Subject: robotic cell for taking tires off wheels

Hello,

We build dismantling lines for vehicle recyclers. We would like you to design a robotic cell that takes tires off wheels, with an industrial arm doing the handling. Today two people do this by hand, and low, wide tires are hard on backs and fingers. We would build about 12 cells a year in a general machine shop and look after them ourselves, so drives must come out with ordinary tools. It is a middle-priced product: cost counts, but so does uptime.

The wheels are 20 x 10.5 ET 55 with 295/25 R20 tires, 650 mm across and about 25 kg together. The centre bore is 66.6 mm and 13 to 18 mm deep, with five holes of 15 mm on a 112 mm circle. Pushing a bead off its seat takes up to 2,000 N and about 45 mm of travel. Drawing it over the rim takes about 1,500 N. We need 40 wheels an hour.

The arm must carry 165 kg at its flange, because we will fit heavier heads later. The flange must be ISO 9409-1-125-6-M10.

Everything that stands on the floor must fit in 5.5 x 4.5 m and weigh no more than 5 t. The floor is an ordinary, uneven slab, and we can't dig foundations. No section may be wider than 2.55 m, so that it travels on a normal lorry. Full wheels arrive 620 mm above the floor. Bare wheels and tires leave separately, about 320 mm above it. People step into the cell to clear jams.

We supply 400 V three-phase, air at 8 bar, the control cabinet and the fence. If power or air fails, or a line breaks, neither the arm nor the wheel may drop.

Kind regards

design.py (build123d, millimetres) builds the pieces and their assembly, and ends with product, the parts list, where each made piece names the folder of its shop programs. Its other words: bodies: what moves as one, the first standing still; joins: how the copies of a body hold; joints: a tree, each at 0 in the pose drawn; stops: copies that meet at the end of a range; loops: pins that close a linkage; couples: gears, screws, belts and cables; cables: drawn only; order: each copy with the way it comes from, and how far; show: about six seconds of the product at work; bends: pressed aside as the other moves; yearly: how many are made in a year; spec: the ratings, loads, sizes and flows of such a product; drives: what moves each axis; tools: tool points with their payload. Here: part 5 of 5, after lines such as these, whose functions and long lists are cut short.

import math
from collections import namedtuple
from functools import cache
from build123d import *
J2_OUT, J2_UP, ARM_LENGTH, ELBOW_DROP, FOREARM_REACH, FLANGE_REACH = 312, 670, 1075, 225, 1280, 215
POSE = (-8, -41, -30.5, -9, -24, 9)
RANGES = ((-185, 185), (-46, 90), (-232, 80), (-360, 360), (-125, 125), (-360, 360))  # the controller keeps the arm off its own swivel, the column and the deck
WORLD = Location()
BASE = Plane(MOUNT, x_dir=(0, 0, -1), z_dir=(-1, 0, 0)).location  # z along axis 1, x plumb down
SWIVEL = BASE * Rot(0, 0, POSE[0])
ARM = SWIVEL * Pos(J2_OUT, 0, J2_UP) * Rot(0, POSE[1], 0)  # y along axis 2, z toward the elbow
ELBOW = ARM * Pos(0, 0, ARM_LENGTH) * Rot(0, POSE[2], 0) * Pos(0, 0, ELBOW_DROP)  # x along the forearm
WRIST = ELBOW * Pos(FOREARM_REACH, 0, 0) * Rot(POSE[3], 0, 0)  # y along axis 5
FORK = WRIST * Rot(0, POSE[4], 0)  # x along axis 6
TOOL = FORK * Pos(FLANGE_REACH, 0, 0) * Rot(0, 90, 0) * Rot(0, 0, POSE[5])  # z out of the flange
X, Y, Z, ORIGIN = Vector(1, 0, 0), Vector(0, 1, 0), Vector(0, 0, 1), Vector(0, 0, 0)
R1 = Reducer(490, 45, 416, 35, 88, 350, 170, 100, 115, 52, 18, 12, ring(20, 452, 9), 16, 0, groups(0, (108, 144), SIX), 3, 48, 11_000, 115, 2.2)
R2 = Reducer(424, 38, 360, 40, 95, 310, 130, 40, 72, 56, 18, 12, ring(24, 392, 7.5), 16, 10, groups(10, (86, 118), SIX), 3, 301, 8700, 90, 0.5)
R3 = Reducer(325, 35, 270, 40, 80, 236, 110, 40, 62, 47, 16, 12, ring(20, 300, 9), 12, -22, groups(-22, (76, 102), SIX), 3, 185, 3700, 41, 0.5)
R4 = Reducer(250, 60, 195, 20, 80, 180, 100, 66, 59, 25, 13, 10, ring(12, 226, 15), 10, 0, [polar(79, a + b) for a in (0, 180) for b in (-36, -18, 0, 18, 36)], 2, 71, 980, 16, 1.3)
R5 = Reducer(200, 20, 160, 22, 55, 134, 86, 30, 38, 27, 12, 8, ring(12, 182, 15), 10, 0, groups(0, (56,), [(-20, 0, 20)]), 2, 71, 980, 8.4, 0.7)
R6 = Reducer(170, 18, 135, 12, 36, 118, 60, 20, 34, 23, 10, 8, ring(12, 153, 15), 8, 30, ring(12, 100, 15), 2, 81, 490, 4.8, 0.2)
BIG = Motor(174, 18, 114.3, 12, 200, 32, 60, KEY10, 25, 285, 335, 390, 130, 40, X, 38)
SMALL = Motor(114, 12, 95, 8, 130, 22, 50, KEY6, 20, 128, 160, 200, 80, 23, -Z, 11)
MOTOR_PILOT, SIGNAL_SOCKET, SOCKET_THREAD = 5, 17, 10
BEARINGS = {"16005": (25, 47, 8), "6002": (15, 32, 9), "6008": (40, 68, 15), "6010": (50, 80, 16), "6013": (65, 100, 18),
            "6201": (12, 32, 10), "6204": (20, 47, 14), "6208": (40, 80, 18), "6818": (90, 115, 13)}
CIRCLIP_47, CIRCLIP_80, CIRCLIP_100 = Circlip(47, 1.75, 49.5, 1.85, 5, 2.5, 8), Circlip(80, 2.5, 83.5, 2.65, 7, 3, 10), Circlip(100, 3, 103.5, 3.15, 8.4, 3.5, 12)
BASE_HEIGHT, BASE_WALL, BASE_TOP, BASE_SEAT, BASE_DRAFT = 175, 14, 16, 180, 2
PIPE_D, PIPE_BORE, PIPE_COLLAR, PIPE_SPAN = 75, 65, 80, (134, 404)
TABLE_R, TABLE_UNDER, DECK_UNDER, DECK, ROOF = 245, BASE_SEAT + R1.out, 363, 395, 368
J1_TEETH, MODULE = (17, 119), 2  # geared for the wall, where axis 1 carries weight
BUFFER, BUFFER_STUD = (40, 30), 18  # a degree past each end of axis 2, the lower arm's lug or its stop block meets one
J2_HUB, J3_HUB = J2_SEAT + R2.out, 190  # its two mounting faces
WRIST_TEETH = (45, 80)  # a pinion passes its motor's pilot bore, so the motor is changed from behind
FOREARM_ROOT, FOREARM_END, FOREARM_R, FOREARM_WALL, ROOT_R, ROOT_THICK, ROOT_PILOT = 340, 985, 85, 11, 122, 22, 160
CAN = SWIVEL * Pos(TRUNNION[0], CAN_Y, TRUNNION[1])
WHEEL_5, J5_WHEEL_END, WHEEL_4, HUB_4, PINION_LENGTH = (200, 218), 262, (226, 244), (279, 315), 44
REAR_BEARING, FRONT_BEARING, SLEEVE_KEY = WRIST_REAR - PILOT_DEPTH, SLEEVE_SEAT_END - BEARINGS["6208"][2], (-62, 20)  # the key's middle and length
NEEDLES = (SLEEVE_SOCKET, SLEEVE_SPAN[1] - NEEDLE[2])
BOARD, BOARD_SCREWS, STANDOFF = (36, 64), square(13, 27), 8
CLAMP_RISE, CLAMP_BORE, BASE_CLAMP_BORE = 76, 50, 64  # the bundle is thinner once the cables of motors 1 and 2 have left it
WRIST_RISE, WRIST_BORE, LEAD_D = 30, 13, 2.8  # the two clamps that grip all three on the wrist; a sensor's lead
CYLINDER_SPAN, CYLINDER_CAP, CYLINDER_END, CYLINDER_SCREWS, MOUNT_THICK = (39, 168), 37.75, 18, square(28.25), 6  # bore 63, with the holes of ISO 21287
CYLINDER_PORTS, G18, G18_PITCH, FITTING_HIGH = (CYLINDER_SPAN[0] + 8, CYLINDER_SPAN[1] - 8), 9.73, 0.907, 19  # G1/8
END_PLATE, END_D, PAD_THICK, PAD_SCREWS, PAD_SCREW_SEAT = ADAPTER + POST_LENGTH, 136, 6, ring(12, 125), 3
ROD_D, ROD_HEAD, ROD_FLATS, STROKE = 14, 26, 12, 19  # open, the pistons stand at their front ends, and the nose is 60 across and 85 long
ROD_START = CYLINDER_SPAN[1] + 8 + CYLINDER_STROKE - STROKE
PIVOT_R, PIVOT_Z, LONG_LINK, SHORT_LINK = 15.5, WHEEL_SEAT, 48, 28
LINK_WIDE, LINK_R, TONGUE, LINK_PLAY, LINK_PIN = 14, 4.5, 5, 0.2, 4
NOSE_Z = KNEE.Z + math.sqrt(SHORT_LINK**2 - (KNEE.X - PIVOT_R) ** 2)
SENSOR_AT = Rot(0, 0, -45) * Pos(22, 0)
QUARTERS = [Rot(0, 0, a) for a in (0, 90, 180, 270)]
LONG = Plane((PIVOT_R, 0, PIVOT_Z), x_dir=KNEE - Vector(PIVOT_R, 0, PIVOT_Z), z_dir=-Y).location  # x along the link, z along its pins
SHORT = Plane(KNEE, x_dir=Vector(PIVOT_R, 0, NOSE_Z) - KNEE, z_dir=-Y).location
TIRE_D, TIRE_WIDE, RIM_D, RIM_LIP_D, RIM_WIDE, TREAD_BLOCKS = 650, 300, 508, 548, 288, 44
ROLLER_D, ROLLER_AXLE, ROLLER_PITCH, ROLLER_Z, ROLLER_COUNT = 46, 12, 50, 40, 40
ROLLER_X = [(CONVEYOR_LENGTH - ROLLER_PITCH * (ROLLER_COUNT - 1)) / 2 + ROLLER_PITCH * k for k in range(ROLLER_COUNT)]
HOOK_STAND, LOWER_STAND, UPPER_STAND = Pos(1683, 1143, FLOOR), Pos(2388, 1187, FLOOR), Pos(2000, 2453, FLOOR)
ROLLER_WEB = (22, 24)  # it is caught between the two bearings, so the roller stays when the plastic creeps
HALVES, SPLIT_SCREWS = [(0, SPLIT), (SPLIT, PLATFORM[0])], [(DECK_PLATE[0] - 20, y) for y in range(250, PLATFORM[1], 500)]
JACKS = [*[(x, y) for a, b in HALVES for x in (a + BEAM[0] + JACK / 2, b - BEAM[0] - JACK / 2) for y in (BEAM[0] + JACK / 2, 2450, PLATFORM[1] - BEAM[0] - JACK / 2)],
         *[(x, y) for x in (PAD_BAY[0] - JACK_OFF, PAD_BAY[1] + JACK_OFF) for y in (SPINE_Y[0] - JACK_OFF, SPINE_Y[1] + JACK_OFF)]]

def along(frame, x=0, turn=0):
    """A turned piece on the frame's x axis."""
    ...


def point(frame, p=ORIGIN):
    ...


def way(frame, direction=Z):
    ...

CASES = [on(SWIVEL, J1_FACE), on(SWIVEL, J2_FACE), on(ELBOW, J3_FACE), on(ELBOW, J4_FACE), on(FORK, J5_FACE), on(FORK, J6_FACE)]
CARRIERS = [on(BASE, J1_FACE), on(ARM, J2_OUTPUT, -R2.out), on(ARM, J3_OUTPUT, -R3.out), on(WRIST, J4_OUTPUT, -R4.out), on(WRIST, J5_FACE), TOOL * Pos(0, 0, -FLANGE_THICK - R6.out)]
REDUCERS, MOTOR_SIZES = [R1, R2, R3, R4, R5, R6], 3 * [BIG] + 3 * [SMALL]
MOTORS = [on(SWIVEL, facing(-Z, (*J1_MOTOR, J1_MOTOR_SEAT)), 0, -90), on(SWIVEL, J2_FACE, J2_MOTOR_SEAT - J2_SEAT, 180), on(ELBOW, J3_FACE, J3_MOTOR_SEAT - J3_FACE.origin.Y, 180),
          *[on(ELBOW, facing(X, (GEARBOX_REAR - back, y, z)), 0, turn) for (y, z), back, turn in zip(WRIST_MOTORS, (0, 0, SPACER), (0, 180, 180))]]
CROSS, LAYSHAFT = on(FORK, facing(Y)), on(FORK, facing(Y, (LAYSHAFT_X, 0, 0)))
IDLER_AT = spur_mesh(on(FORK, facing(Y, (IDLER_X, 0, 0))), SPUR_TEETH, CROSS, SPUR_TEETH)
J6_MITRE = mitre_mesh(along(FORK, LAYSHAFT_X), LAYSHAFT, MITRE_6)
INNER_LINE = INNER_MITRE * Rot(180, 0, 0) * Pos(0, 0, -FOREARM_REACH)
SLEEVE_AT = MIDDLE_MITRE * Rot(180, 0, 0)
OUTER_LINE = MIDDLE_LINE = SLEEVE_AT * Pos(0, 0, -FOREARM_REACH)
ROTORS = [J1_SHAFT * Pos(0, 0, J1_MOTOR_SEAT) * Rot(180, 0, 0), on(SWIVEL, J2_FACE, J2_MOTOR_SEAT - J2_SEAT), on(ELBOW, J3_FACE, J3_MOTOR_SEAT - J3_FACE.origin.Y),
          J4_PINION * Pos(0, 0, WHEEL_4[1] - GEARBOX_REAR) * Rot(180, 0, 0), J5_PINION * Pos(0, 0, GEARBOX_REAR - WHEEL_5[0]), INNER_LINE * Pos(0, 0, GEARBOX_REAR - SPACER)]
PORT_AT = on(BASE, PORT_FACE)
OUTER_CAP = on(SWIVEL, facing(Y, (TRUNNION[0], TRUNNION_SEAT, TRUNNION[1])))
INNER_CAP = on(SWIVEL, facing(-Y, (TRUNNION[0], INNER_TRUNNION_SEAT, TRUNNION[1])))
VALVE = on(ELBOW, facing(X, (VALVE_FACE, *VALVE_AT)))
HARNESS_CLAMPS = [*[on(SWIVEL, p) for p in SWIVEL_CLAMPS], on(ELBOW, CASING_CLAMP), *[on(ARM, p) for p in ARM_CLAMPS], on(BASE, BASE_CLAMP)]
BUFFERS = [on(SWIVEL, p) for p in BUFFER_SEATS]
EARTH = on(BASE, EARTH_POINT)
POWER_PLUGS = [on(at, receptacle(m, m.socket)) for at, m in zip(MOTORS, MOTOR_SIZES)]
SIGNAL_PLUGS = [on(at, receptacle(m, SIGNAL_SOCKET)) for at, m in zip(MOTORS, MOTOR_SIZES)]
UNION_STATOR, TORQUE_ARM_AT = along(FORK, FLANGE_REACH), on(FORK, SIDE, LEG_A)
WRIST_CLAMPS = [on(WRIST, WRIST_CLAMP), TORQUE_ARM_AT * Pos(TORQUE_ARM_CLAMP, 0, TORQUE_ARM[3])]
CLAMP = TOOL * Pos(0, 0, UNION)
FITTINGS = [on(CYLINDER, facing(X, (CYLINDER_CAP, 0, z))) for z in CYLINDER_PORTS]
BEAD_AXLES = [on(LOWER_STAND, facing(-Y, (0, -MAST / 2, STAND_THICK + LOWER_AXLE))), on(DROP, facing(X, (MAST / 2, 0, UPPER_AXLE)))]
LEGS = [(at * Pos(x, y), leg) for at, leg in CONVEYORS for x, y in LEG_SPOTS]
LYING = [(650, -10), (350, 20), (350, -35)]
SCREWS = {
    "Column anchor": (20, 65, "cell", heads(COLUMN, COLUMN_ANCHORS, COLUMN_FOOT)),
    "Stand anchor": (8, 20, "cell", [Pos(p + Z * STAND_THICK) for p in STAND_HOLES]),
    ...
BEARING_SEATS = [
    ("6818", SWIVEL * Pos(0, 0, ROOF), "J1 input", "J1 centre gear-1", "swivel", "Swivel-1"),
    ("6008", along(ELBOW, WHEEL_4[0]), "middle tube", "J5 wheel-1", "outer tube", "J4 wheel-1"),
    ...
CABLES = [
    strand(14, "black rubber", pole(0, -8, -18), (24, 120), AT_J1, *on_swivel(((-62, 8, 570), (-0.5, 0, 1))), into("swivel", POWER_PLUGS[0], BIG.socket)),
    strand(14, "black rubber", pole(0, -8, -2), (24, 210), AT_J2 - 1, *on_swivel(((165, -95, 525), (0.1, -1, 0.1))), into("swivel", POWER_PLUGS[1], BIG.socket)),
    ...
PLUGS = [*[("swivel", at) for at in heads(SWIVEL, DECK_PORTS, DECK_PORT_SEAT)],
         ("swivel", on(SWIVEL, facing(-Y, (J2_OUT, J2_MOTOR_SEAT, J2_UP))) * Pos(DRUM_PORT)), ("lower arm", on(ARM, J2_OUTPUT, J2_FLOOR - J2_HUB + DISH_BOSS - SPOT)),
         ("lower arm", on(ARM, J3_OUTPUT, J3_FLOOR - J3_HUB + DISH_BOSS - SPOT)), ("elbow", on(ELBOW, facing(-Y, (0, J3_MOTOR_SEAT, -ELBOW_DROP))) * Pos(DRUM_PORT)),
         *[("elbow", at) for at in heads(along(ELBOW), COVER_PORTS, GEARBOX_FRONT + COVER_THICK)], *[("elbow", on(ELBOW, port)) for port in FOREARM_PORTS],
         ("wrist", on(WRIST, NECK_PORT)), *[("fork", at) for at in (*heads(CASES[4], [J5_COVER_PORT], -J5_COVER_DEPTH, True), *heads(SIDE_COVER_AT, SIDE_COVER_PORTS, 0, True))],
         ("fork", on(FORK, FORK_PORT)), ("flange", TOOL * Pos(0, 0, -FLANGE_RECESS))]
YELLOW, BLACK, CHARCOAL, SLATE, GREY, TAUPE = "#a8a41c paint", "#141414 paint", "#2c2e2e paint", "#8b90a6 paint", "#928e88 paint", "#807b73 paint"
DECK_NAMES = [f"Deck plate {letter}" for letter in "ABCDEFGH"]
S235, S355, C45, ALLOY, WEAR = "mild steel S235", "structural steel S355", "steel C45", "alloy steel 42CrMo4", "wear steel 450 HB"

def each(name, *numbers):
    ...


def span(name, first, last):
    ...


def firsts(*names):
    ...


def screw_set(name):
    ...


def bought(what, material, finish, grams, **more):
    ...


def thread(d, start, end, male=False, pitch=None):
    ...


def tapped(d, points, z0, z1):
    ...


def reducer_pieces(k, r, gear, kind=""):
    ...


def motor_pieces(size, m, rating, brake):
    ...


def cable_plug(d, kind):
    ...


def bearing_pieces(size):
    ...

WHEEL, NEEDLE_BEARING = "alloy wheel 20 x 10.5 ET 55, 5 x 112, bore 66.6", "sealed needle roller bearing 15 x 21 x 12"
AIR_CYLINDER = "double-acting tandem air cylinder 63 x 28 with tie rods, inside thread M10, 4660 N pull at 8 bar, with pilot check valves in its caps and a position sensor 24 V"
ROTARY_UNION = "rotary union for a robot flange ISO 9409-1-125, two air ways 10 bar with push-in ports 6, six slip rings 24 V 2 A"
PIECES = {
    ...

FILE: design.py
    "Tire": bought("tire 295/25 R20", "rubber", "black rubber", 12_000, prop=True), "Rim": bought(WHEEL, "aluminium", "#b4b4b8 paint", 7000, inside="#b5ad8a paint", prop=True), "Wheel centre": bought(WHEEL, "aluminium", "#26262a paint", 5000, prop=True),
    **reducer_pieces(1, R1, "centre gear", "hollow "), **reducer_pieces(2, R2, "input gear"), **reducer_pieces(3, R3, "input gear"),
    **reducer_pieces(4, R4, "centre gear", "hollow "), **reducer_pieces(5, R5, "input shaft"), **reducer_pieces(6, R6, "input shaft"),
    **motor_pieces("Large", BIG, "7.5 kW 40 N m 4000 rpm", 60), **motor_pieces("Small", SMALL, "2.7 kW 12 N m 4000 rpm", 18), "Signal plug": cable_plug(SIGNAL_SOCKET, "signal"),
    **{name: entry for size in BEARINGS for name, entry in bearing_pieces(size).items()},
    "Needle cup": bought(NEEDLE_BEARING, "case-hardened sheet steel", "bright steel", 6), "Needle cage": bought(NEEDLE_BEARING, "bearing steel 100Cr6", "bright steel", 5),
    "Large mitre gear": bought("hardened mitre gear, module 2.5, 26 teeth, bore 30 with keyway", "case-hardening steel 16MnCr5", "bright steel", 430),
    "Small mitre gear": bought("hardened mitre gear, module 2, 20 teeth, bore 15 with keyway", "case-hardening steel 16MnCr5", "bright steel", 75),
    "Pipe seal": bought("rotary shaft seal 75 x 95 x 10, type A, nbr", "rubber", "black rubber", 45), "Tube seal": bought("rotary shaft seal 65 x 85 x 10, type A, fkm", "rubber", "black rubber", 40),
    "Buffer": bought("rubber stop buffer 40 x 30 on a steel plate, stud M10", "rubber", "black rubber", 70, threads=[thread(10, ORIGIN, (0, 0, -BUFFER_STUD), True)]),
    **{name: bought(f"bore circlip DIN 472 {c.bore} x {c.thick}, groove {c.groove} x {c.slot}", "spring steel", "blackened spring steel", grams) for name, c, grams in (("Cover circlip", CIRCLIP_100, 43), ("Fork circlip", CIRCLIP_80, 24), ("Mitre circlip", CIRCLIP_47, 6))},
    **{f"{end} grommet": bought(f"rubber end grommet for a tube {d}, opening {PIPE_BORE}", "rubber", "black rubber", 25) for end, d in (("Upper", PIPE_D), ("Lower", PIPE_COLLAR))},
    "Earth lug": bought("bare ring terminal 6 mm2, M6", "copper, tinned", "tin", 2),
    "Air cylinder": bought(AIR_CYLINDER, "aluminium", "#9aa0b4 paint", 1150, threads=[*tapped(8, CYLINDER_SCREWS, CYLINDER_SPAN[1], CYLINDER_SPAN[1] - 16), *[thread(G18, (CYLINDER_CAP, 0, z), (CYLINDER_CAP - 7.5, 0, z), pitch=G18_PITCH) for z in CYLINDER_PORTS]]),
    "Air piston": bought(AIR_CYLINDER, "steel", "chrome", 450, threads=tapped(10, [(0, 0)], ROD_START, ROD_START - 16)), "Rod stud": {"bought": "ROD M10x30"},
    "Stroke sensor": bought(AIR_CYLINDER, "PA6", "black plastic", 15), "Wheel sensor": bought("laser distance sensor 24 V, 50 to 500 mm, with lead", "ABS", "black plastic", 20),
    "Air fitting": bought("push-in pneumatic fitting G1/8, 6 mm tube, straight, 10 bar", "brass", "nickel", 14, threads=[thread(G18, ORIGIN, (0, 0, -6), True, G18_PITCH)]),
    "Union rotor": bought(ROTARY_UNION, "steel", BLACK, 3200), "Union stator": bought(ROTARY_UNION, "aluminium", BLACK, 800),
    "Air inlet": bought("bulkhead push-in air fitting M10, 6 mm tube", "brass", "nickel", 25, threads=[thread(10, ORIGIN, (0, 0, -16), True)]),
    "Valve": bought("5/2 air valve with two coils 24 V 2 W, a pressure switch and terminals for two sensors, on its sub-base", "aluminium", "#3c3c3c paint", 900),
    "Socket": bought("heavy-duty keyed panel socket, size 16B, with earth contact", "aluminium", CHARCOAL, 220), "Signal socket": bought("heavy-duty keyed panel socket, size 10B, for signals", "aluminium", CHARCOAL, 170),
    "Cell tray": bought("battery holder 4 x AA, 6 V, flush, with contacts and leads", "ABS", "black plastic", 25), "Cell": {"bought": "CELL AA"},
    "Standoff": bought("hexagon standoff M3 x 16, female-female, brass", "brass", "brass", 3, threads=tapped(3, [(0, 0)], 0, 2 * STANDOFF)),
    "Grease plug": bought("screw plug M10 with bonded seal", "steel", "zinc steel", 7, threads=[thread(10, ORIGIN, (0, 0, -7), True)]),
    **{name: bought(f"rubber-lined pipe clamp {bore} on a stud M10", "steel", BLACK, grams, threads=[thread(10, ORIGIN, (0, 0, -10), True)])
       for name, bore, grams in (("Harness clamp", CLAMP_BORE, 170), ("Base harness clamp", BASE_CLAMP_BORE, 170), ("Wrist hose clamp", WRIST_BORE, 65))},
    "Hose clamp": bought("triple hose clamp 3 x 6", "PP", "black plastic", 8),
    "Rod bush": bought("wrapped bronze bush 14 x 16 x 20", "bronze", "bronze", 8), "Shim": bought("ground spacer ring 15 x 19 x 2", "steel", "bright steel", 2),
    "Mitre shim": bought("ground spacer ring 25 x 31 x 0.5", "steel", "bright steel", 1), "Gear washer": bought("wide washer 5.3 x 20 x 1.5", "steel", "zinc steel", 3),
    "Thrust washer": bought("bronze thrust washer 15 x 28 x 2", "bronze", "bronze", 7), "Inlet nut": {"bought": "ISO4035 M10"}, "Gear screw": {"bought": "ISO7380 M5x12"},
    "Roller shim": bought("shim ring 20 x 28 x 2, steel, DIN 988", "steel", "bright steel", 5), "Roller washer": bought("large washer ISO7093 M8, 24 x 2", "steel", "zinc steel", 6), "Nose washer": bought("wide washer 6.4 x 20 x 1.5", "steel", "zinc steel", 3),
    "Tube key": bought("low parallel key DIN6885-3 A 8 x 5 x 25, steel C45", C45, "bright steel", 7), "Outer tube key": bought("low parallel key DIN6885-3 A 14 x 6 x 25, steel C45", C45, "bright steel", 14),
    "Sleeve key": bought("parallel key DIN6885 A 8 x 7 x 20, steel C45", C45, "bright steel", 8), "Shaft key": bought("parallel key DIN6885 A 5 x 5 x 12, steel C45", C45, "bright steel", 2),
    "Base dowel": {"bought": "ISO2338 8x30"}, "Diamond pin": bought("hardened and ground diamond dowel pin 8 p6 x 30", "hardened steel", "ground steel", 9),
    "Short diamond pin": bought("hardened and ground diamond dowel pin 8 p6 x 24", "hardened steel", "ground steel", 7),
    "Dowel": {"bought": "ISO2338 8x24"}, "Flange dowel": bought("hardened and ground diamond dowel pin 10 p6 x 24", "hardened steel", "ground steel", 12), "Link pin": bought("hardened dowel pin 4 m6 x 14, steel, ISO 8734", "hardened steel, 60 HRC", "ground steel", 1.4),
    "Drive pin": bought("hardened dowel pin 12 m6 x 32, steel, ISO 8734", "hardened steel, 60 HRC", "ground steel", 28), "Pad screw": {"bought": "ISO7380 M3x10"}, "Nose screw": {"bought": "ISO7380 M6x20", "finish": "blackened steel"},
    **{name: {"bought": f"ISO4762 M{d}x{length}", "finish": "blackened steel"} for name, (d, length, *_) in SCREWS.items()},
}


def motor_case(k):
    size, n = ("Large", k) if k < 4 else ("Small", k - 3)
    return [f"{size} motor {part}-{n}" for part in ("stator", "brake", "encoder")]


def motor_rotor(k):
    return f"Large motor rotor-{k}" if k < 4 else f"Small motor rotor-{k - 3}"


def motor_seal(k):
    return f"Large motor seal-{k}" if k < 4 else f"Small motor seal-{k - 3}"

def motor_plugs(k):
    return [f"Large power plug-{k}" if k < 4 else f"Small power plug-{k - 3}", f"Signal plug-{k}"]


def motor_fixed(*axes):
    return [copy for k in axes for copy in (*motor_case(k), motor_seal(k), *motor_plugs(k))]


def case_of(*axes):
    return [f"J{k} {part}-1" for k in axes for part in ("reducer case", "case seal")]


def carrier_of(*axes):
    return [f"J{k} {part}-1" for k in axes for part in ("reducer carrier", "hub seal")]


def bearing(size, k):
    return [f"Inner ring {size}-{k}", f"Outer ring {size}-{k}"]


FOUR = (1, 2, 3, 4)
BODIES = {
    "cell": firsts("Long beam"),
    "swivel": [*firsts("Swivel", "Pipe seal", "Balancer can", "Balancer lid", "Outer trunnion", "Inner trunnion"), *each("Buffer", 1, 2), *case_of(1, 2), *motor_fixed(1, 2), *each("Harness clamp", 1, 2)],
    "lower arm": [*firsts("Lower arm", "Arm pin"), *carrier_of(2, 3), *each("Short diamond pin", 1, 2), *each("Harness clamp", 4, 5)],
    "elbow": [*firsts("Elbow casing", "Motor spacer", "Gearbox cover", "Cover circlip", "Valve", "Forearm", "Tube seal"), *case_of(3, 4), *motor_fixed(3, 4, 5, 6), "Dowel-1", *each("Short diamond pin", 3, 4), "Harness clamp-3", *span("Hose clamp", 1, 3)],
    "wrist": [*firsts("Wrist housing", "Cartridge", "Wrist hose clamp"), *carrier_of(4, 5)],
    "fork": [*firsts("Wrist fork", "Idler stud", "J5 cover", "Side cover", "Fork circlip", "Mitre circlip", "Torque arm", "Union stator"), *case_of(5, 6), "Cartridge-2", "Wrist hose clamp-2"],
    "flange": [*carrier_of(6), *firsts("Tool flange", "Union rotor", "Clamp adapter", "Clamp frame", "Cylinder mount", "End plate", "Clamp pad", "Air cylinder", "Stroke sensor", "Wheel sensor", "Link hub", "Rod bush", "Tire", "Rim", "Wheel centre"),
               *span("Clamp post", 1, 4), *span("Pad screw", 1, 12), *each("Flange dowel", 1, 2), *each("Drive pin", 1, 2), *each("Air fitting", 1, 2)],
    "J1 input": firsts("J1 centre gear", "J1 wheel"),
    "J1 rotor": [motor_rotor(1), "J1 pinion-1"], "J2 rotor": [motor_rotor(2), "J2 input gear-1"], "J3 rotor": [motor_rotor(3), "J3 input gear-1"],
    "J4 rotor": [motor_rotor(4), "Wrist pinion-1"], "J5 rotor": [motor_rotor(5), "Wrist pinion-2"],
    "outer tube": [*firsts("Outer tube", "J4 wheel", "J4 centre gear"), *each("Outer tube key", 1, 2)],
    "middle tube": [*firsts("Middle tube", "J5 wheel", "J5 sleeve", "Large mitre gear", "Sleeve key"), *each("Tube key", 1, 2), *each("Needle cup", 1, 2)],
    "J5 input": ["J5 input shaft-1", "Large mitre gear-2"],
    "inner shaft": [motor_rotor(6), *firsts("Coupling", "Inner shaft", "Small mitre gear", "Thrust washer", "Steady ring"), *each("Shaft key", 1, 2), *each("Needle cage", 1, 2)],
    "cross shaft": ["Cross shaft-1", "Small mitre gear-2", "Spur gear-1", "Gear washer-1", "Gear screw-1", *each("Shaft key", 3, 4), *each("Shim", 1, 2)],
    "idler": ["Idler-1"],
    "layshaft": ["Cross shaft-2", "Small mitre gear-3", "Spur gear-2", "Gear washer-2", "Gear screw-2", *each("Shaft key", 5, 6), *each("Shim", 3, 4)],
    "J6 input": ["J6 input shaft-1", "Small mitre gear-4", "Mitre shim-1"],
    "clamp rod": firsts("Air piston", "Rod stud", "Clamp rod", "Nose hub", "Nose washer", "Nose screw"),
    **{f"long link {k}": [f"Long link-{k}", *each("Link pin", 3 * k - 2, 3 * k - 1)] for k in FOUR},
    **{f"short link {k}": [f"Short link-{k}"] for k in FOUR},
    "lower roller": ["Bead roller-1"], "upper roller": ["Bead roller-2"],
}
BODIES["clamp rod"] += each("Link pin", 3, 6, 9, 12)
for name, (_, _, body, _) in SCREWS.items():
    BODIES[body] += screw_set(name)
for k, (body, _) in enumerate(PLUGS, 1):
    BODIES[body].append(f"Grease plug-{k}")

BEARING_JOINS, BONDED_BEARINGS = [], ("6002", "6208", "6818")
for size in BEARINGS:
    for k, (_, _, inner_body, shaft, outer_body, housing) in enumerate([seat for seat in BEARING_SEATS if seat[0] == size], 1):
        for race, body, seat in zip(bearing(size, k), (inner_body, outer_body), (shaft, housing)):
            BODIES[body].append(race)
            BEARING_JOINS.append([race, seat, "glue" if seat == housing and size in BONDED_BEARINGS else "press"])
BEARING_JOINS.remove(["Outer ring 6208-3", "Swivel-1", "glue"])  # it slides in its seat, and comes out with motor 1 and its pinion


def joined(how, one, *others):
    return [[other, one, how] for other in others]


def leg_tube(k):
    return f"Long leg-{k}" if k <= 4 else f"Short leg-{k - 4}"


def rollers_under(conveyor, x, radius):
    """The rollers on which a ring of that radius lies."""
    return [f"Conveyor roller-{ROLLER_COUNT * conveyor + k}" for k, at in enumerate(ROLLER_X, 1) if abs(at - x) < radius]


END_BEAMS = ["End beam-1", "End beam-2", "Split beam-1", "End beam-3"]
LEFT_BEAMS, RIGHT_BEAMS = [*END_BEAMS[:2], *each("Cross beam", 1, 2)], [*END_BEAMS[2:], *span("Cross beam", 3, 5)]
JOINS = [  # welds are MIG fillets
    *[join for k in (1, 2) for join in (*joined("weld", f"Left beam-{k}", *LEFT_BEAMS), *joined("weld", f"Long beam-{k}", *RIGHT_BEAMS))], *joined("weld", "Anchor pad-1", *each("Cross beam", 4, 5), *each("Pad beam", 1, 2)),
    *joined("weld", "Split beam-1", *each("Spine beam", 1, 2)), *joined("weld", "Cross beam-3", *span("Spine beam", 1, 4)),
    *joined("weld", "Cross beam-4", *each("Spine beam", 3, 4), *each("Pad beam", 1, 2)), *joined("weld", "Cross beam-5", *each("Pad beam", 1, 2)),
    *[[f"Jack block-{k}", beam, "weld"] for k, beam in enumerate([*[beam for beam in END_BEAMS for _ in range(3)], *each("Cross beam", 4, 4, 5, 5)], 1)],
    # A half's deck plates are butt welded to each other and stitch welded from below to each of its beams; only two welds of each are listed
    *[join for k, beam in enumerate(END_BEAMS) for join in joined("weld", beam, *firsts(*(DECK_NAMES[:4], DECK_NAMES[4:])[k // 2]))],
    *joined("weld", "Column foot-1", *firsts("Column face", "Column back"), *each("Column gusset", 1, 2)), *joined("weld", "Column back-1", *each("Column side", 1, 2), *each("Column gusset", 1, 2)),
    *joined("weld", "Column face-1", *each("Column side", 1, 2), "Column cap-1"),
    *[join for k in range(1, len(LEGS) + 1) for join in joined("weld", leg_tube(k), f"Leg foot-{k}", f"Leg cap-{k}")],
    *joined("weld", "Stand plate-1", "Hook mast-1", *span("Stand brace", 1, 4)), *joined("weld", "Hook mast-1", "Hook-1", *span("Stand brace", 1, 4)),
    *joined("weld", "Stand plate-2", "Lower mast-1", *span("Stand brace", 5, 8)), *joined("weld", "Lower mast-1", "Mast cap-1", "Bead axle-1", *span("Stand brace", 5, 8)),
    *joined("weld", "Upper mast-1", *firsts("Upper foot", "Upper beam", "Knee plate"), *each("Stand brace", 9, 10)), *joined("weld", "Upper foot-1", *each("Stand brace", 9, 10)),
    *joined("weld", "Upper beam-1", "Upper drop-1", *each("Knee plate", 1, 2)),
    *joined("weld", "Upper drop-1", "Knee plate-2", "Mast cap-2", "Bead axle-2"),
    *[join for k in FOUR for join in joined("weld", f"Clamp post-{k}", *firsts("Clamp frame", "Cylinder mount", "End plate"))], *joined("press", "End plate-1", *each("Drive pin", 1, 2)),
    *joined("press", "Forearm-1", "Tube seal-1"), *joined("snap", "Gearbox cover-1", "Cover circlip-1"), *joined("snap", "Wrist fork-1", "Fork circlip-1", "Mitre circlip-1"),
    *joined("press", "Base-1", *firsts("Cable pipe", "Base dowel", "Diamond pin")), *joined("press", "Cable pipe-1", *firsts("Upper grommet", "Lower grommet")), *joined("press", "Swivel-1", "Pipe seal-1"), *joined("press", "Lower arm-1", "Arm pin-1", *each("Short diamond pin", 1, 2)),
    *joined("press", "Gearbox cover-1", "Dowel-1", *each("Short diamond pin", 3, 4)), *joined("press", "J5 sleeve-1", *each("Needle cup", 1, 2)),
    # Keys carry these gears' torque, and retaining compound keeps them in place along their shafts
    *joined("glue", motor_rotor(4), "Wrist pinion-1"), *joined("glue", motor_rotor(5), "Wrist pinion-2"), *joined("glue", motor_rotor(6), "Coupling-1"),
    *joined("glue", "J5 sleeve-1", "Large mitre gear-1"), *joined("glue", "J5 input shaft-1", "Large mitre gear-2"), *joined("glue", "Inner shaft-1", "Small mitre gear-1", "Steady ring-1"),
    *joined("glue", "Cross shaft-1", "Small mitre gear-2"), *joined("glue", "Cross shaft-2", "Small mitre gear-3"), *joined("glue", "J6 input shaft-1", "Small mitre gear-4"),
    *joined("press", "Wrist housing-1", "Cartridge-1"), *joined("press", "Wrist fork-1", "Cartridge-2", "Idler stud-1"), *joined("press", "Tool flange-1", "Flange dowel-1"), *joined("press", "Union rotor-1", "Flange dowel-2"), *joined("press", "Link hub-1", "Rod bush-1"),
    *[join for k in FOUR for join in (*joined("press", f"Long link-{k}", *each("Link pin", 3 * k - 2, 3 * k - 1)), *joined("press", "Nose hub-1", f"Link pin-{3 * k}"))],
    *BEARING_JOINS,
    *joined("press", "Rim-1", "Tire-1"), *joined("press", "Rim-2", "Tire-2"),
    *[[prop, roller, "rests"] for k, prop in enumerate(("Tire-2", "Tire-3", "Rim-3")) for roller in rollers_under(k, LYING[k][0], RIM_D / 2)],
]


def hinge(name, parent, body, frame, axis=Z, at=ORIGIN, **more):
    return {"name": name, "type": "hinge", "on": parent, "moves": body, "at": point(frame, at), "axis": way(frame, axis), **more}


def slide(name, parent, body, frame, travel, **more):
    return {**hinge(name, parent, body, frame, range=list(travel), **more), "type": "slide"}


def shaft(body, parent, frame, axis=Z):
    return hinge(body, parent, body, frame, axis)


LINKS = ["cell", "swivel", "lower arm", "elbow", "wrist", "fork", "flange"]
AXES = [(SWIVEL, Z, (0, 0, BASE_SEAT)), (ARM, Y, (0, J2_HUB, 0)), (ARM, Y, (0, J3_HUB, ARM_LENGTH)), (ELBOW, X, (FOREARM_END, 0, 0)), (WRIST, Y, ORIGIN), (TOOL, Z, ORIGIN)]
# Axis 3 is free through all of its range with the lower arm up and leaning forward and the wheel turned aside; in other poses the controller narrows it
AFTER = {2: {"after": {"axis 1": 180, "axis 2": 96, "axis 4": -81, "axis 5": 114}}}
JOINTS = [
    *[hinge(f"axis {k + 1}", LINKS[k], LINKS[k + 1], *AXES[k], range=[end - POSE[k] for end in RANGES[k]], **AFTER.get(k, {})) for k in range(6)],
    shaft("J1 input", "swivel", SWIVEL * Pos(0, 0, ROOF)), shaft("J1 rotor", "swivel", ROTORS[0], -Z), shaft("J2 rotor", "swivel", ROTORS[1]), shaft("J3 rotor", "elbow", ROTORS[2]),
    shaft("outer tube", "elbow", along(ELBOW, HUB_4[0])), shaft("J4 rotor", "elbow", ROTORS[3]),
    shaft("J5 input", "fork", CARRIERS[4]), shaft("middle tube", "wrist", along(WRIST, FRONT_BEARING)), shaft("J5 rotor", "elbow", ROTORS[4]),
    shaft("J6 input", "fork", J6_MITRE), shaft("layshaft", "fork", LAYSHAFT), shaft("idler", "fork", IDLER_AT), shaft("cross shaft", "fork", CROSS), shaft("inner shaft", "wrist", along(WRIST, NEEDLES[1])),
    slide("clamp", "flange", "clamp rod", CLAMP * Pos(0, 0, END_PLATE), (0, STROKE)),
    *[hinge(f"long link {k}", "flange", f"long link {k}", CLAMP * q * LONG) for k, q in zip(FOUR, QUARTERS)],
    *[hinge(f"short link {k}", f"long link {k}", f"short link {k}", CLAMP * q * SHORT) for k, q in zip(FOUR, QUARTERS)],
    *[shaft(body, "cell", at * Pos(0, 0, ROLLER_WEB[0])) for body, at in zip(("lower roller", "upper roller"), BEAD_AXLES)],
]


def couple(follows, drive, ratio, follower, driver, **more):
    return {"follows": follows, "drive": drive, "ratio": ratio, "between": [follower, driver], **more}


WRIST_STEP = -WRIST_TEETH[1] / WRIST_TEETH[0]
COUPLES = [
    couple("J1 input", "axis 1", -R1.ratio, *firsts("J1 centre gear", "J1 reducer carrier"), unit=True), couple("J1 rotor", "J1 input", -J1_TEETH[1] / J1_TEETH[0], *firsts("J1 pinion", "J1 wheel")),
    couple("J2 rotor", "axis 2", R2.ratio, *firsts("J2 input gear", "J2 reducer carrier"), unit=True), couple("J3 rotor", "axis 3", -R3.ratio, *firsts("J3 input gear", "J3 reducer carrier"), unit=True),
    couple("outer tube", "axis 4", R4.ratio, *firsts("J4 centre gear", "J4 reducer carrier"), unit=True), couple("J4 rotor", "outer tube", WRIST_STEP, *firsts("Wrist pinion", "J4 wheel")),
    couple("J5 input", "axis 5", -R5.ratio, *firsts("J5 input shaft", "J5 reducer carrier"), unit=True), couple("middle tube", "J5 input", 1 / R5.ratio - 1, *each("Large mitre gear", 1, 2)),
    couple("J5 rotor", "middle tube", WRIST_STEP, "Wrist pinion-2", "J5 wheel-1"),
    couple("J6 input", "axis 6", R6.ratio, *firsts("J6 input shaft", "J6 reducer carrier"), unit=True), couple("layshaft", "J6 input", -1, *each("Small mitre gear", 3, 4)),
    couple("idler", "layshaft", -1, "Idler-1", "Spur gear-2"), couple("cross shaft", "idler", -1, "Spur gear-1", "Idler-1"), couple("inner shaft", "cross shaft", 1, *each("Small mitre gear", 1, 2)),
]
# Stretched out with 165 kg on the flange, the wall mounting asks up to 10600 N m of axis 1 and 8550 of axis 2; with the cell's clamp and wheel under the upper roller, 6900.
# Each axis is rated as its reducer is. Through ratios of 336 and 301, and with 15 % lost, motors 1 and 2 give 11400 and 10200 N m running, and their brakes hold half as much again.
RATINGS = [(22_000, 71), (17_400, 79), (9300, 125), (2450, 180), (2450, 180), (490, 260)]  # peak N m, degrees a second; axis 6 could give 1225, but is held to its rated torque for the clamp's posts
DRIVES = [{"joint": f"axis {k}", "by": [motor_case(k)[0], motor_rotor(k)], "rated": r.rated, "peak": peak, "speed": speed, "brake": True, **({"with": f"axis {k - 1}"} if k > 4 else {})}
          for k, (r, (peak, speed)) in enumerate(zip(REDUCERS, RATINGS), 1)]


# ---------------------------------------------------------------- order of assembly
def put(names, frame=WORLD, direction=Z, travel=60):
    return {"put": [names] if isinstance(names, str) else list(names), "from": way(frame, direction), "travel": travel}


def lead_in(names, frame, *moves):
    """A way in of several straight moves, from its place outward."""
    return {"put": [names] if isinstance(names, str) else list(names), "path": [way(frame, move) for move in moves]}


def begin(*names):
    return {"put": list(names)}


def group(name, *steps):
    return {"group": name, "steps": list(steps)}


def drive_in(name, first=1, last=None, travel=None):
    _, length, _, places = SCREWS[name]
    return put(span(name, first, last or len(places)), places[first - 1], Z, travel or length + 2)


def reach_in(name, frame, rise, out):
    """A ring of screws about a frame's z, each brought over its hole from outside."""
    local = [(frame.inverse() * at).position for at in SCREWS[name][3]]
    return [lead_in(copy, frame, Z * rise, Vector(p.X, p.Y).normalized() * out) for copy, p in zip(screw_set(name), local)]


def motor(k):
    """Its parts come as one unit; the seal goes into the flange."""
    return [begin(*motor_case(k), motor_rotor(k)), put(motor_seal(k), MOTORS[k - 1], Z, 70)]


def reducer(k, gear):
    return [begin(*firsts(f"J{k} reducer case", f"J{k} reducer carrier", f"J{k} {gear}")), put(f"J{k} case seal-1", CASES[k - 1], -Z, 110), put(f"J{k} hub seal-1", CASES[k - 1], Z, 12)]


def plug_in(*axes):
    return [put(name, at[k - 1], Z, 15) for k in axes for name, at in zip(motor_plugs(k), (POWER_PLUGS, SIGNAL_PLUGS))]


def grease_plugs(*numbers):
    return [put(f"Grease plug-{k}", PLUGS[k - 1][1], Z, 10) for k in numbers]


def harness_clamps(*numbers):
    return [put(f"Harness clamp-{k}", HARNESS_CLAMPS[k - 1], Z, 15) for k in numbers]


def jacks(first, last):
    return [step for k in range(first, last + 1) for step in (group(f"jack {k}", begin(f"Jack block-{k}"), put(f"Levelling screw-{k}", WORLD, -Z, 52)), put(f"@jack {k}", travel=150))]


def stand(k, at, mast, *more):
    braces = [put(f"Stand brace-{4 * k + n - 4}", at * q, X + Z, 30) for n, q in zip(FOUR, QUARTERS)]
    return group(f"stand {k}", begin(f"Stand plate-{k}"), put(mast), *braces, *more)


def bead_roller(k):
    at = BEAD_AXLES[k - 1]
    return [group(f"bead roller {k}", begin(f"Bead roller-{k}"), put(bearing("6204", 2 * k), at, Z, 30), put(f"Roller shim-{k}", at, -Z, 20), put(bearing("6204", 2 * k - 1), at, -Z, 20)),
            put(f"@bead roller {k}", at, Z, 40), put(f"Roller washer-{k}", at, Z, 15), lead_in(f"Roller screw-{k}", at, Z * 30, X * 200 if k == 1 else Y * 200)]


def conveyor(k):
    rollers = span("Conveyor roller", ROLLER_COUNT * k + 1, ROLLER_COUNT * (k + 1))
    return [put(f"Conveyor rail-{2 * k + 2}"), drive_in("Rail screw", 4 * k + 3, 4 * k + 4, 125), put(rollers, WORLD, Y, 15), put(f"Conveyor rail-{2 * k + 1}", WORLD, Y, 15), drive_in("Rail screw", 4 * k + 1, 4 * k + 2, 125)]


def cartridge(k, at):
    """Built on the bench, where the press bears on the rings that it seats."""
    return [group(f"cross shaft {k}", begin(f"Cross shaft-{k}"), put(bearing("6002", 2 * k - 1), at, -Z, 32), put(f"Shim-{2 * k - 1}", at, -Z, 22), put(f"Shaft key-{2 * k + 1}", at, X, 6), put(f"Small mitre gear-{k + 1}", at, -Z, 22)),
            group(f"cartridge {k}", begin(f"Cartridge-{k}"), put(f"@cross shaft {k}", at, -Z, 70), put(bearing("6002", 2 * k), at, Z, 28), put(f"Shim-{2 * k}", at, Z, 18), put(f"Shaft key-{2 * k + 2}", at, X, 6))]


def link_pin(n):
    return lead_in(f"Link pin-{n}", CLAMP * QUARTERS[(n - 1) // 3], Y * (LINK_WIDE + 1), Z * 110)


def clamp_link(k):
    q = CLAMP * QUARTERS[k - 1]
    return [group(f"link {k}", begin(f"Long link-{k}"), put(f"Short link-{k}", q * SHORT, X, 15), put(f"Link pin-{3 * k - 1}", q, Y, LINK_WIDE + 1)),
            put(f"@link {k}", CLAMP, Z, 110), link_pin(3 * k - 2)]


CELL_ORDER = [
    begin("Long beam-1"), put(RIGHT_BEAMS[2:], WORLD, -Y), put("Split beam-1", WORLD, -X), put("End beam-3", WORLD, X), put("Long beam-2", WORLD, -Y),
    put([*span("Spine beam", 1, 4), *each("Pad beam", 1, 2)], travel=150), put("Anchor pad-1"), *jacks(7, len(JACKS)), *[put(plate) for plate in firsts(*DECK_NAMES[4:])],
    group("left half", begin("Left beam-1"), put(LEFT_BEAMS[2:], WORLD, -Y), put("End beam-1", WORLD, -X), put("End beam-2", WORLD, X), put("Left beam-2", WORLD, -Y),
          *jacks(1, 6), *[put(plate) for plate in firsts(*DECK_NAMES[:4])]),
    put("@left half", WORLD, -X), put(span("Split screw", 1, len(SPLIT_SCREWS)), travel=22),
    group("column", begin("Column foot-1"), put("Column face-1"), put("Column side-1", WORLD, Y), put("Column side-2", WORLD, -Y), put("Column back-1", WORLD, X), put("Column cap-1"), put(each("Column gusset", 1, 2))),
    put("@column"), drive_in("Column anchor"),
    *[step for k in range(1, len(LEGS) + 1) for step in (group(f"leg {k}", begin(f"Leg foot-{k}"), put(leg_tube(k)), put(f"Leg cap-{k}")), put(f"@leg {k}"))], drive_in("Leg anchor"),
    stand(1, HOOK_STAND, "Hook mast-1", put("Hook-1")), put("@stand 1"),
    stand(2, LOWER_STAND, "Lower mast-1", put("Bead axle-1", BEAD_AXLES[0]), put("Mast cap-1")), put("@stand 2"),
    group("stand 3", begin("Upper foot-1"), put("Upper mast-1"), put("Stand brace-9", WORLD, X + Z, 30), put("Stand brace-10", WORLD, Z - X, 30),
          put("Upper beam-1"), put("Upper drop-1", WORLD, -Y), put(each("Knee plate", 1, 2), WORLD, X), put("Bead axle-2", BEAD_AXLES[1]), put("Mast cap-2", WORLD, -Z)), put("@stand 3"),
    drive_in("Stand anchor"), *bead_roller(1), *bead_roller(2), *conveyor(0), *conveyor(1), *conveyor(2),
]
BASE_ORDER = [
    # The centre gear takes its bearing on the bench, on an anvil in the reducer's bore; the outer ring then slides into the swivel with retaining compound
    group("reducer 1", *reducer(1, "centre gear"), put("J1 wheel-1", SWIVEL), drive_in("J1 wheel screw"), put(bearing("6818", 1), SWIVEL, Z, 20)),
    group("connector plate", begin("Connector plate-1"), put(firsts("Socket", "Signal socket"), PORT_AT), drive_in("Socket screw"), put("Air inlet-1", PORT_AT), put("Inlet nut-1", PORT_AT, -Z, 20), put(span("Standoff", 1, 4), PORT_AT, -Z), drive_in("Standoff screw"),
          put("Battery board-1", PORT_AT, -Z), drive_in("Board screw"), put("Cell tray-1", PORT_AT), put(span("Cell", 1, 4), PORT_AT), put("Cell lid-1", PORT_AT), drive_in("Tray screw")),
    group("base", begin("Base-1"), put("Cable pipe-1", BASE, -Z, 280), put(firsts("Base dowel", "Diamond pin"), BASE, -Z, 20)),
    group("foot", begin("Swivel-1"), put("Pipe seal-1", SWIVEL, -Z, 130), put("@reducer 1", SWIVEL, -Z, 130), drive_in("J1 case screw"),
          put("@base", BASE, -Z, 240), drive_in("J1 hub screw"), put("Upper grommet-1", BASE, Z, 12), put("Lower grommet-1", BASE, -Z, 12), put("Base harness clamp-1", HARNESS_CLAMPS[-1], Z, 15),
          put("Earth lug-1", EARTH, Z, 10), drive_in("Earth screw"), put("@connector plate", PORT_AT), drive_in("Port screw")),
    put("@foot", BASE), *reach_in("Base screw", BASE, 95, 300),
    group("pinion", begin("J1 pinion-1"), put(bearing("6208", 3), SWIVEL, -Z, 66)),
    group("motor 1", *motor(1), put("@pinion", SWIVEL, -Z), drive_in("J1 pinion screw")), put("@motor 1", SWIVEL, Z, 150), drive_in("J1 motor screw"), *grease_plugs(1, 2, 3),
    group("reducer 2", *reducer(2, "input gear")), put("@reducer 2", CASES[1], Z, 125), drive_in("J2 case screw"),
    group("motor 2", *motor(2)), put("@motor 2", MOTORS[1], -Z, 70), drive_in("J2 motor screw"), drive_in("J2 gear screw"), *plug_in(1, 2),
    *harness_clamps(1, 2), *[put(f"Buffer-{k}", at, Z, 20) for k, at in enumerate(BUFFERS, 1)],
]
ARM_ORDER = [
    group("can", begin("Balancer can-1"), put("Balancer lid-1", CAN), *reach_in("Lid screw", CAN, -50, 100)),
    put("@can", CAN, -X, 200), put("Inner trunnion-1", INNER_CAP), drive_in("Inner cap screw"), put("Outer trunnion-1", OUTER_CAP, Z, 120), drive_in("Outer cap screw"), drive_in("Can screw"),
    group("lower arm", begin("Lower arm-1"), put(each("Short diamond pin", 1, 2), ARM, -Y, 15), *grease_plugs(4, 5)),
    lead_in("@lower arm", ARM, Y * 14, X * 500), drive_in("J2 hub screw"),
    put("Arm pin-1", ARM, Y, 90), *harness_clamps(4, 5),
    group("reducer 3", *reducer(3, "input gear")), group("motor 3", *motor(3)), *[group(f"motor {k}", *motor(k), put(f"Wrist pinion-{k - 3}", MOTORS[k - 1], Z, 30)) for k in (4, 5)],
    group("motor 6", *motor(6), put("Coupling-1", MOTORS[5], Z, 35), put("Motor spacer-1", MOTORS[5], Z, 80)),
    group("wheels", begin("J4 wheel-1"), put(bearing("6008", 1), OUTER_LINE, -Z, 20), put("J5 wheel-1", OUTER_LINE, -Z, 40)),
    group("gearbox cover", begin("Gearbox cover-1"), put(["Dowel-1", "Short diamond pin-3"], ELBOW, -X, 15), put("Short diamond pin-4", ELBOW, X, 15), *grease_plugs(7, 8),
          put(bearing("6013", 2), ELBOW, -X, 50), put(bearing("6013", 1), ELBOW, -X, 30), put("Cover circlip-1", ELBOW, -X, 15), put("@wheels", ELBOW, -X, 50)),
    group("elbow", begin("Elbow casing-1"), put("@reducer 3", CASES[2], Z, 190), drive_in("J3 case screw"), put("@motor 3", MOTORS[2], -Z, 70), drive_in("J3 motor screw"), drive_in("J3 gear screw"),
          put("@gearbox cover", ELBOW, X, 90), drive_in("Cover screw"), put("@motor 4", MOTORS[3], -Z, 80), put("@motor 5", MOTORS[4], -Z, 80), drive_in("Side motor screw"),
          put("@motor 6", MOTORS[5], -Z, 60), drive_in("J6 motor screw"),
          put("Valve-1", VALVE), drive_in("Valve screw"), *plug_in(3, 4, 5, 6), *harness_clamps(3), *grease_plugs(6)),
    put("@elbow", ARM, -Y), drive_in("J3 hub screw"),
    put("Forearm-1", ELBOW, X), *reach_in("Forearm screw", along(ELBOW), 45, 150), put(span("Hose clamp", 1, 3), ELBOW), drive_in("Hose clamp screw"), *grease_plugs(9, 10),
    group("outer tube", begin("Outer tube-1"), put(each("Outer tube key", 1, 2), OUTER_LINE, X, 8)), put("@outer tube", ELBOW, X, 720), put("Tube seal-1", ELBOW, X, 70),
    group("reducer 4", *reducer(4, "centre gear")), put("@reducer 4", ELBOW, X, 80), drive_in("J4 case screw"),
]
WRIST_ORDER = [
    group("middle tube", begin("Middle tube-1"), put(each("Tube key", 1, 2), MIDDLE_LINE, X, 8)), put("@middle tube", ELBOW, X, 860),
    group("inner shaft", begin("Inner shaft-1"), put("Shaft key-2", INNER_LINE, X, 6), put("Small mitre gear-1", ELBOW, X, 22), put("Thrust washer-1", ELBOW, -X, 1060)),
    group("sleeve", begin("J5 sleeve-1"), put(firsts("Needle cup", "Needle cage"), ELBOW, -X, 45), put(["Needle cup-2", "Needle cage-2"], ELBOW, X, 15), put(bearing("6208", 1), ELBOW, -X, 45), put(bearing("6208", 2), ELBOW, X, 115),
          put("Sleeve key-1", SLEEVE_AT, X, 8), put("Large mitre gear-1", ELBOW, X, 40), put("@inner shaft", ELBOW, X, 1060), put("Steady ring-1", ELBOW, -X, 480), put("Shaft key-1", INNER_LINE, X, 6)),
    group("wrist", begin("Wrist housing-1"), put("@sleeve", ELBOW, -X, 220), *grease_plugs(11)), put("@wrist", ELBOW, X, 880), drive_in("J4 hub screw"),
    group("reducer 6", *reducer(6, "input shaft")), group("mitre gear", begin("Small mitre gear-4"), put("Mitre shim-1", FORK, X, 16), put(bearing("16005", 1), FORK, X, 16)),
    *cartridge(1, CROSS), *cartridge(2, LAYSHAFT),
    group("idler", begin("Idler-1"), put(bearing("6201", 1), IDLER_AT, -Z, 15)),
    group("fork", begin("Wrist fork-1"), put("@mitre gear", FORK, X, 50), put("Mitre circlip-1", FORK, X, 35), put("@reducer 6", FORK, X, 60), drive_in("J6 case screw"),
          put("@cartridge 2", LAYSHAFT, Z, 100), put("Idler stud-1", IDLER_AT, Z, 45)),
    put("@fork", FORK, X, 180), put("@cartridge 1", CROSS, Z, 100), put(bearing("6010", 1), CROSS, Z, 52), put("Fork circlip-1", CROSS, Z, 40),
    put("@idler", IDLER_AT, Z, 25), *[put(each(name, 1, 2), CROSS, Z, 25) for name in ("Spur gear", "Gear washer", "Gear screw")], put("Side cover-1", CROSS), drive_in("Side cover screw"),
    group("reducer 5", *reducer(5, "input shaft"), put("Large mitre gear-2", CROSS, Z, 50)), put("@reducer 5", CROSS, -Z, 90), drive_in("J5 hub screw"),
    put("J5 cover-1", CROSS, -Z), drive_in("J5 case screw"), *grease_plugs(12, 13, 14, 15),
    group("flange", begin("Tool flange-1"), put("Flange dowel-1", TOOL, Z, 15), *grease_plugs(16)), put("@flange", TOOL), drive_in("Flange screw"),
]
CLAMP_ORDER = [
    put("Torque arm-1", TORQUE_ARM_AT, Z, 20), drive_in("Torque arm screw"), *[put(f"Wrist hose clamp-{k}", at, Z, 15) for k, at in enumerate(WRIST_CLAMPS, 1)],
    group("union", begin("Union rotor-1", "Union stator-1"), put("Flange dowel-2", CLAMP, Z, 15)), put("@union", CLAMP), put("Clamp adapter-1", CLAMP), drive_in("Adapter screw"),
    group("clamp frame", begin("Clamp frame-1"), put(span("Clamp post", 1, 4), CLAMP, Z, 20), put("Cylinder mount-1", CLAMP, Z, 140), put("End plate-1", CLAMP, Z, 10), put(each("Drive pin", 1, 2), CLAMP, Z, 15)),
    group("cylinder", begin(*firsts("Air cylinder", "Air piston", "Stroke sensor")), put("Rod stud-1", CLAMP, Z, 16), put("Clamp rod-1", CLAMP, Z, 16)),
    group("link hub", begin("Link hub-1"), put("Rod bush-1", CLAMP, Z, 22)),
    group("clamp", begin("@clamp frame"), lead_in("Wheel sensor-1", CLAMP, Z * 5, -SENSOR_AT.position, X * 120),
          *[lead_in(screw, CLAMP, Z * 30, -SENSOR_AT.position, X * 120) for screw in screw_set("Sensor screw")],
          lead_in("@link hub", CLAMP, Z * -26, X * 120), *reach_in("Link hub screw", CLAMP, -22, 60),
          put("@cylinder", CLAMP, -Z, 360), drive_in("Cylinder screw", travel=200), put("Clamp pad-1", CLAMP, Z, 80), put(span("Pad screw", 1, 12), CLAMP, Z, 15)),
    put("@clamp", CLAMP), *reach_in("Frame screw", CLAMP, 32, 60), put(each("Air fitting", 1, 2), FITTINGS[0], Z, 15),
]
WHEEL_ORDER = [
    *[group(f"wheel {k}", begin(f"Rim-{k}", f"Wheel centre-{k}"), {"put": [f"Tire-{k}"], "in_place": "opened"}) for k in (1, 2)],  # a tire arrives levered over its rim
    put("@wheel 1", CLAMP, Z, 350),
    *[step for k in FOUR for step in clamp_link(k)], put("Nose hub-1", CLAMP), put("Nose washer-1", CLAMP), put("Nose screw-1", CLAMP), *[link_pin(3 * k) for k in FOUR],
    put("@wheel 2"), put("Tire-3"), put(["Rim-3", "Wheel centre-3"]),
]

# The taught cycle, in axes 1 to 5, with the outer side of the wheel down. In one turn each, the upper roller pushes the inner bead 45 off its seat and the lower
# roller the outer one; the wheel leans 10 and 47 degrees, which keeps their masts off the rim.
BESIDE_UPPER, UNDER_UPPER, INNER_BROKEN = (20.7, -36.4, 13.5, -56.8, 37.6), (11.3, -38.4, 14.3, -43.7, 31.7), (12.8, -40.3, 15, -44.5, 33.5)
BETWEEN, OVER_LOWER, ON_LOWER, OUTER_BROKEN = (55.5, -41.7, 17.1, -74, 59), (70.9, -19.9, 22.3, -88.7, 117.6), (67.6, -21.8, 23.6, -89.2, 114.3), (65.5, -22.9, 24.4, -89.4, 112.1)
# Leaning 30 degrees, the wheel comes down until the hook is between flange and bead, 54 deep and over the well. It then rights itself to 12 degrees, which
# draws the barb with the bead out over the flange, and one turn peels the bead off. The tire drops until its inner bead lies on that flange, and is lifted off the hook.
OVER_HOOK, HOOK_IN, HOOK_OUT, OFF_HOOK = (67.3, -17.6, -14, -93.8, 96.2), (62, -15.7, -15.3, -91, 91.7), (57.5, -24.8, -9.7, -78.1, 73.3), (71.9, -36.5, -4.2, -77.9, 76.4)
# Over the tire exit, the bare rim rises past the upper roller, which pushes the inner bead over the flange in half a turn; the tire falls on the rollers.
BEFORE_STRIP, STRIPPING = (24.8, -35.5, -7.4, -38.8, 57.6), [(11.5, -37.6, -5.6, -23.9, 52.8, 180), (15, -39.3, -6, -27.3, 55.8, 0)]
OVER_EXIT, ON_EXIT = (-75, -30, -5, 85, 60), (-54.9, -11.7, 12.1, 90.3, 54.9)
CYCLE = [POSE, (*BESIDE_UPPER, -180), (*UNDER_UPPER, -180), (*INNER_BROKEN, 180), (*BESIDE_UPPER, 180), (*BETWEEN, 180), (*OVER_LOWER, 180), (*ON_LOWER, 180), (*OUTER_BROKEN, -180), (*OVER_LOWER, -180),
         (*OVER_HOOK, -180), (*HOOK_IN, -180), (*HOOK_OUT, -180), (*HOOK_OUT, 180), (*OFF_HOOK, 180), (*BEFORE_STRIP, 180), *STRIPPING, (*BEFORE_STRIP, 0), POSE, (*OVER_EXIT, 0), (*ON_EXIT, 0)]
SHOWN = [angles for angles in CYCLE if angles not in STRIPPING]


def move(start, end):
    """It takes as long as its slowest axis."""
    seconds = max(abs(b - a) / speed for a, b, (_, speed) in zip(start, end, RATINGS))
    return {"move": {f"axis {k}": angle - drawn for k, (angle, drawn) in enumerate(zip(end, POSE), 1)}, "seconds": math.ceil(20 * seconds) / 20}

product = {
    "name": "Tire demounting cell",
    "yearly": 12,
    "pieces": PIECES,
    "bodies": BODIES,
    "joins": JOINS,
    "joints": JOINTS,
    "stops": [{"joint": "clamp", "at": 0, "between": firsts("Long link", "Wheel centre")}, {"joint": "clamp", "at": STROKE, "between": firsts("Air piston", "Air cylinder")}],
    "couples": COUPLES,
    "bends": [["Tire-1", tool] for tool in ("Hook-1", *each("Bead roller", 1, 2))],
    "loops": [{"between": [f"short link {k}", "clamp rod"], "at": point(CLAMP * q, (PIVOT_R, 0, NOSE_Z)), "axis": way(CLAMP * q, Y)} for k, q in zip(FOUR, QUARTERS)],
    "drives": [*DRIVES, {"joint": "clamp", "by": firsts("Air cylinder", "Air piston"), "rated": 4660, "peak": 4820, "speed": 100}],
    "tools": [{"on": "Tool flange-1", "at": point(TOOL), "payload_kg": 165}],
    # Electrics. The controller stands in its own cabinet on 400 V three-phase, and the harness ends at the base's two sockets.
    # Socket 1, power: 400 V from six amplifiers, 60 A peak to each of motors 1 to 3 (4 x 4 mm2) and 25 A to each of motors 4 to 6 (4 x 1.5 mm2);
    #   each cable has two more cores for its brake, 90 V 0.5 A from the cabinet's brake output. The stop circuit opens two contactors there and drops all brakes.
    # Socket 2, signals: 5 V 0.3 A and data to each of the six encoders; 24 V 0.1 A from two outputs to the valve's coils; in the valve's cable, three inputs:
    #   its pressure switch, and from a cable that goes on through the union's slip rings with 24 V, the stroke sensor and the wheel sensor. The arm lifts only with pressure up and the clamp shut on a wheel.
    # Back-up: four cells, 6 V, through the battery board's fuse and diode to socket 2, where they join each encoder's cable.
    # Earth: socket 1's earth contact goes to a screw of its own in the base, and on in each motor's cable; fuses and the mains switch are in the cabinet.
    # Air: 8 bar from the inlet to the valve, and two hoses on through the union to the clamp; the check valves in the cylinder's caps keep the wheel held if a hose tears, but only while the trapped air lasts.
    "cables": CABLES,
    "order": [*CELL_ORDER, *BASE_ORDER, *ARM_ORDER, *WRIST_ORDER, *CLAMP_ORDER, *WHEEL_ORDER],
    "show": [*map(move, SHOWN, SHOWN[1:]), {"move": {"clamp": STROKE}, "seconds": 0.3}],
    # The arm weighs 1090 kg; the rest is an estimate for the cell, with its three wheels and tires. The plant's fence and light curtain are left out
    "spec": {"grams": 4_400_000, "mates": [["Tool flange-1", "PCD 125"]],
             "loads": [*[{"on": f"Bead roller-{k}", "newtons": 2000, "way": way(WORLD, push)} for k, push in ((1, -Z), (2, Z))], {"on": "Hook-1", "newtons": 1500, "way": way(WORLD, -Y)}]},
}
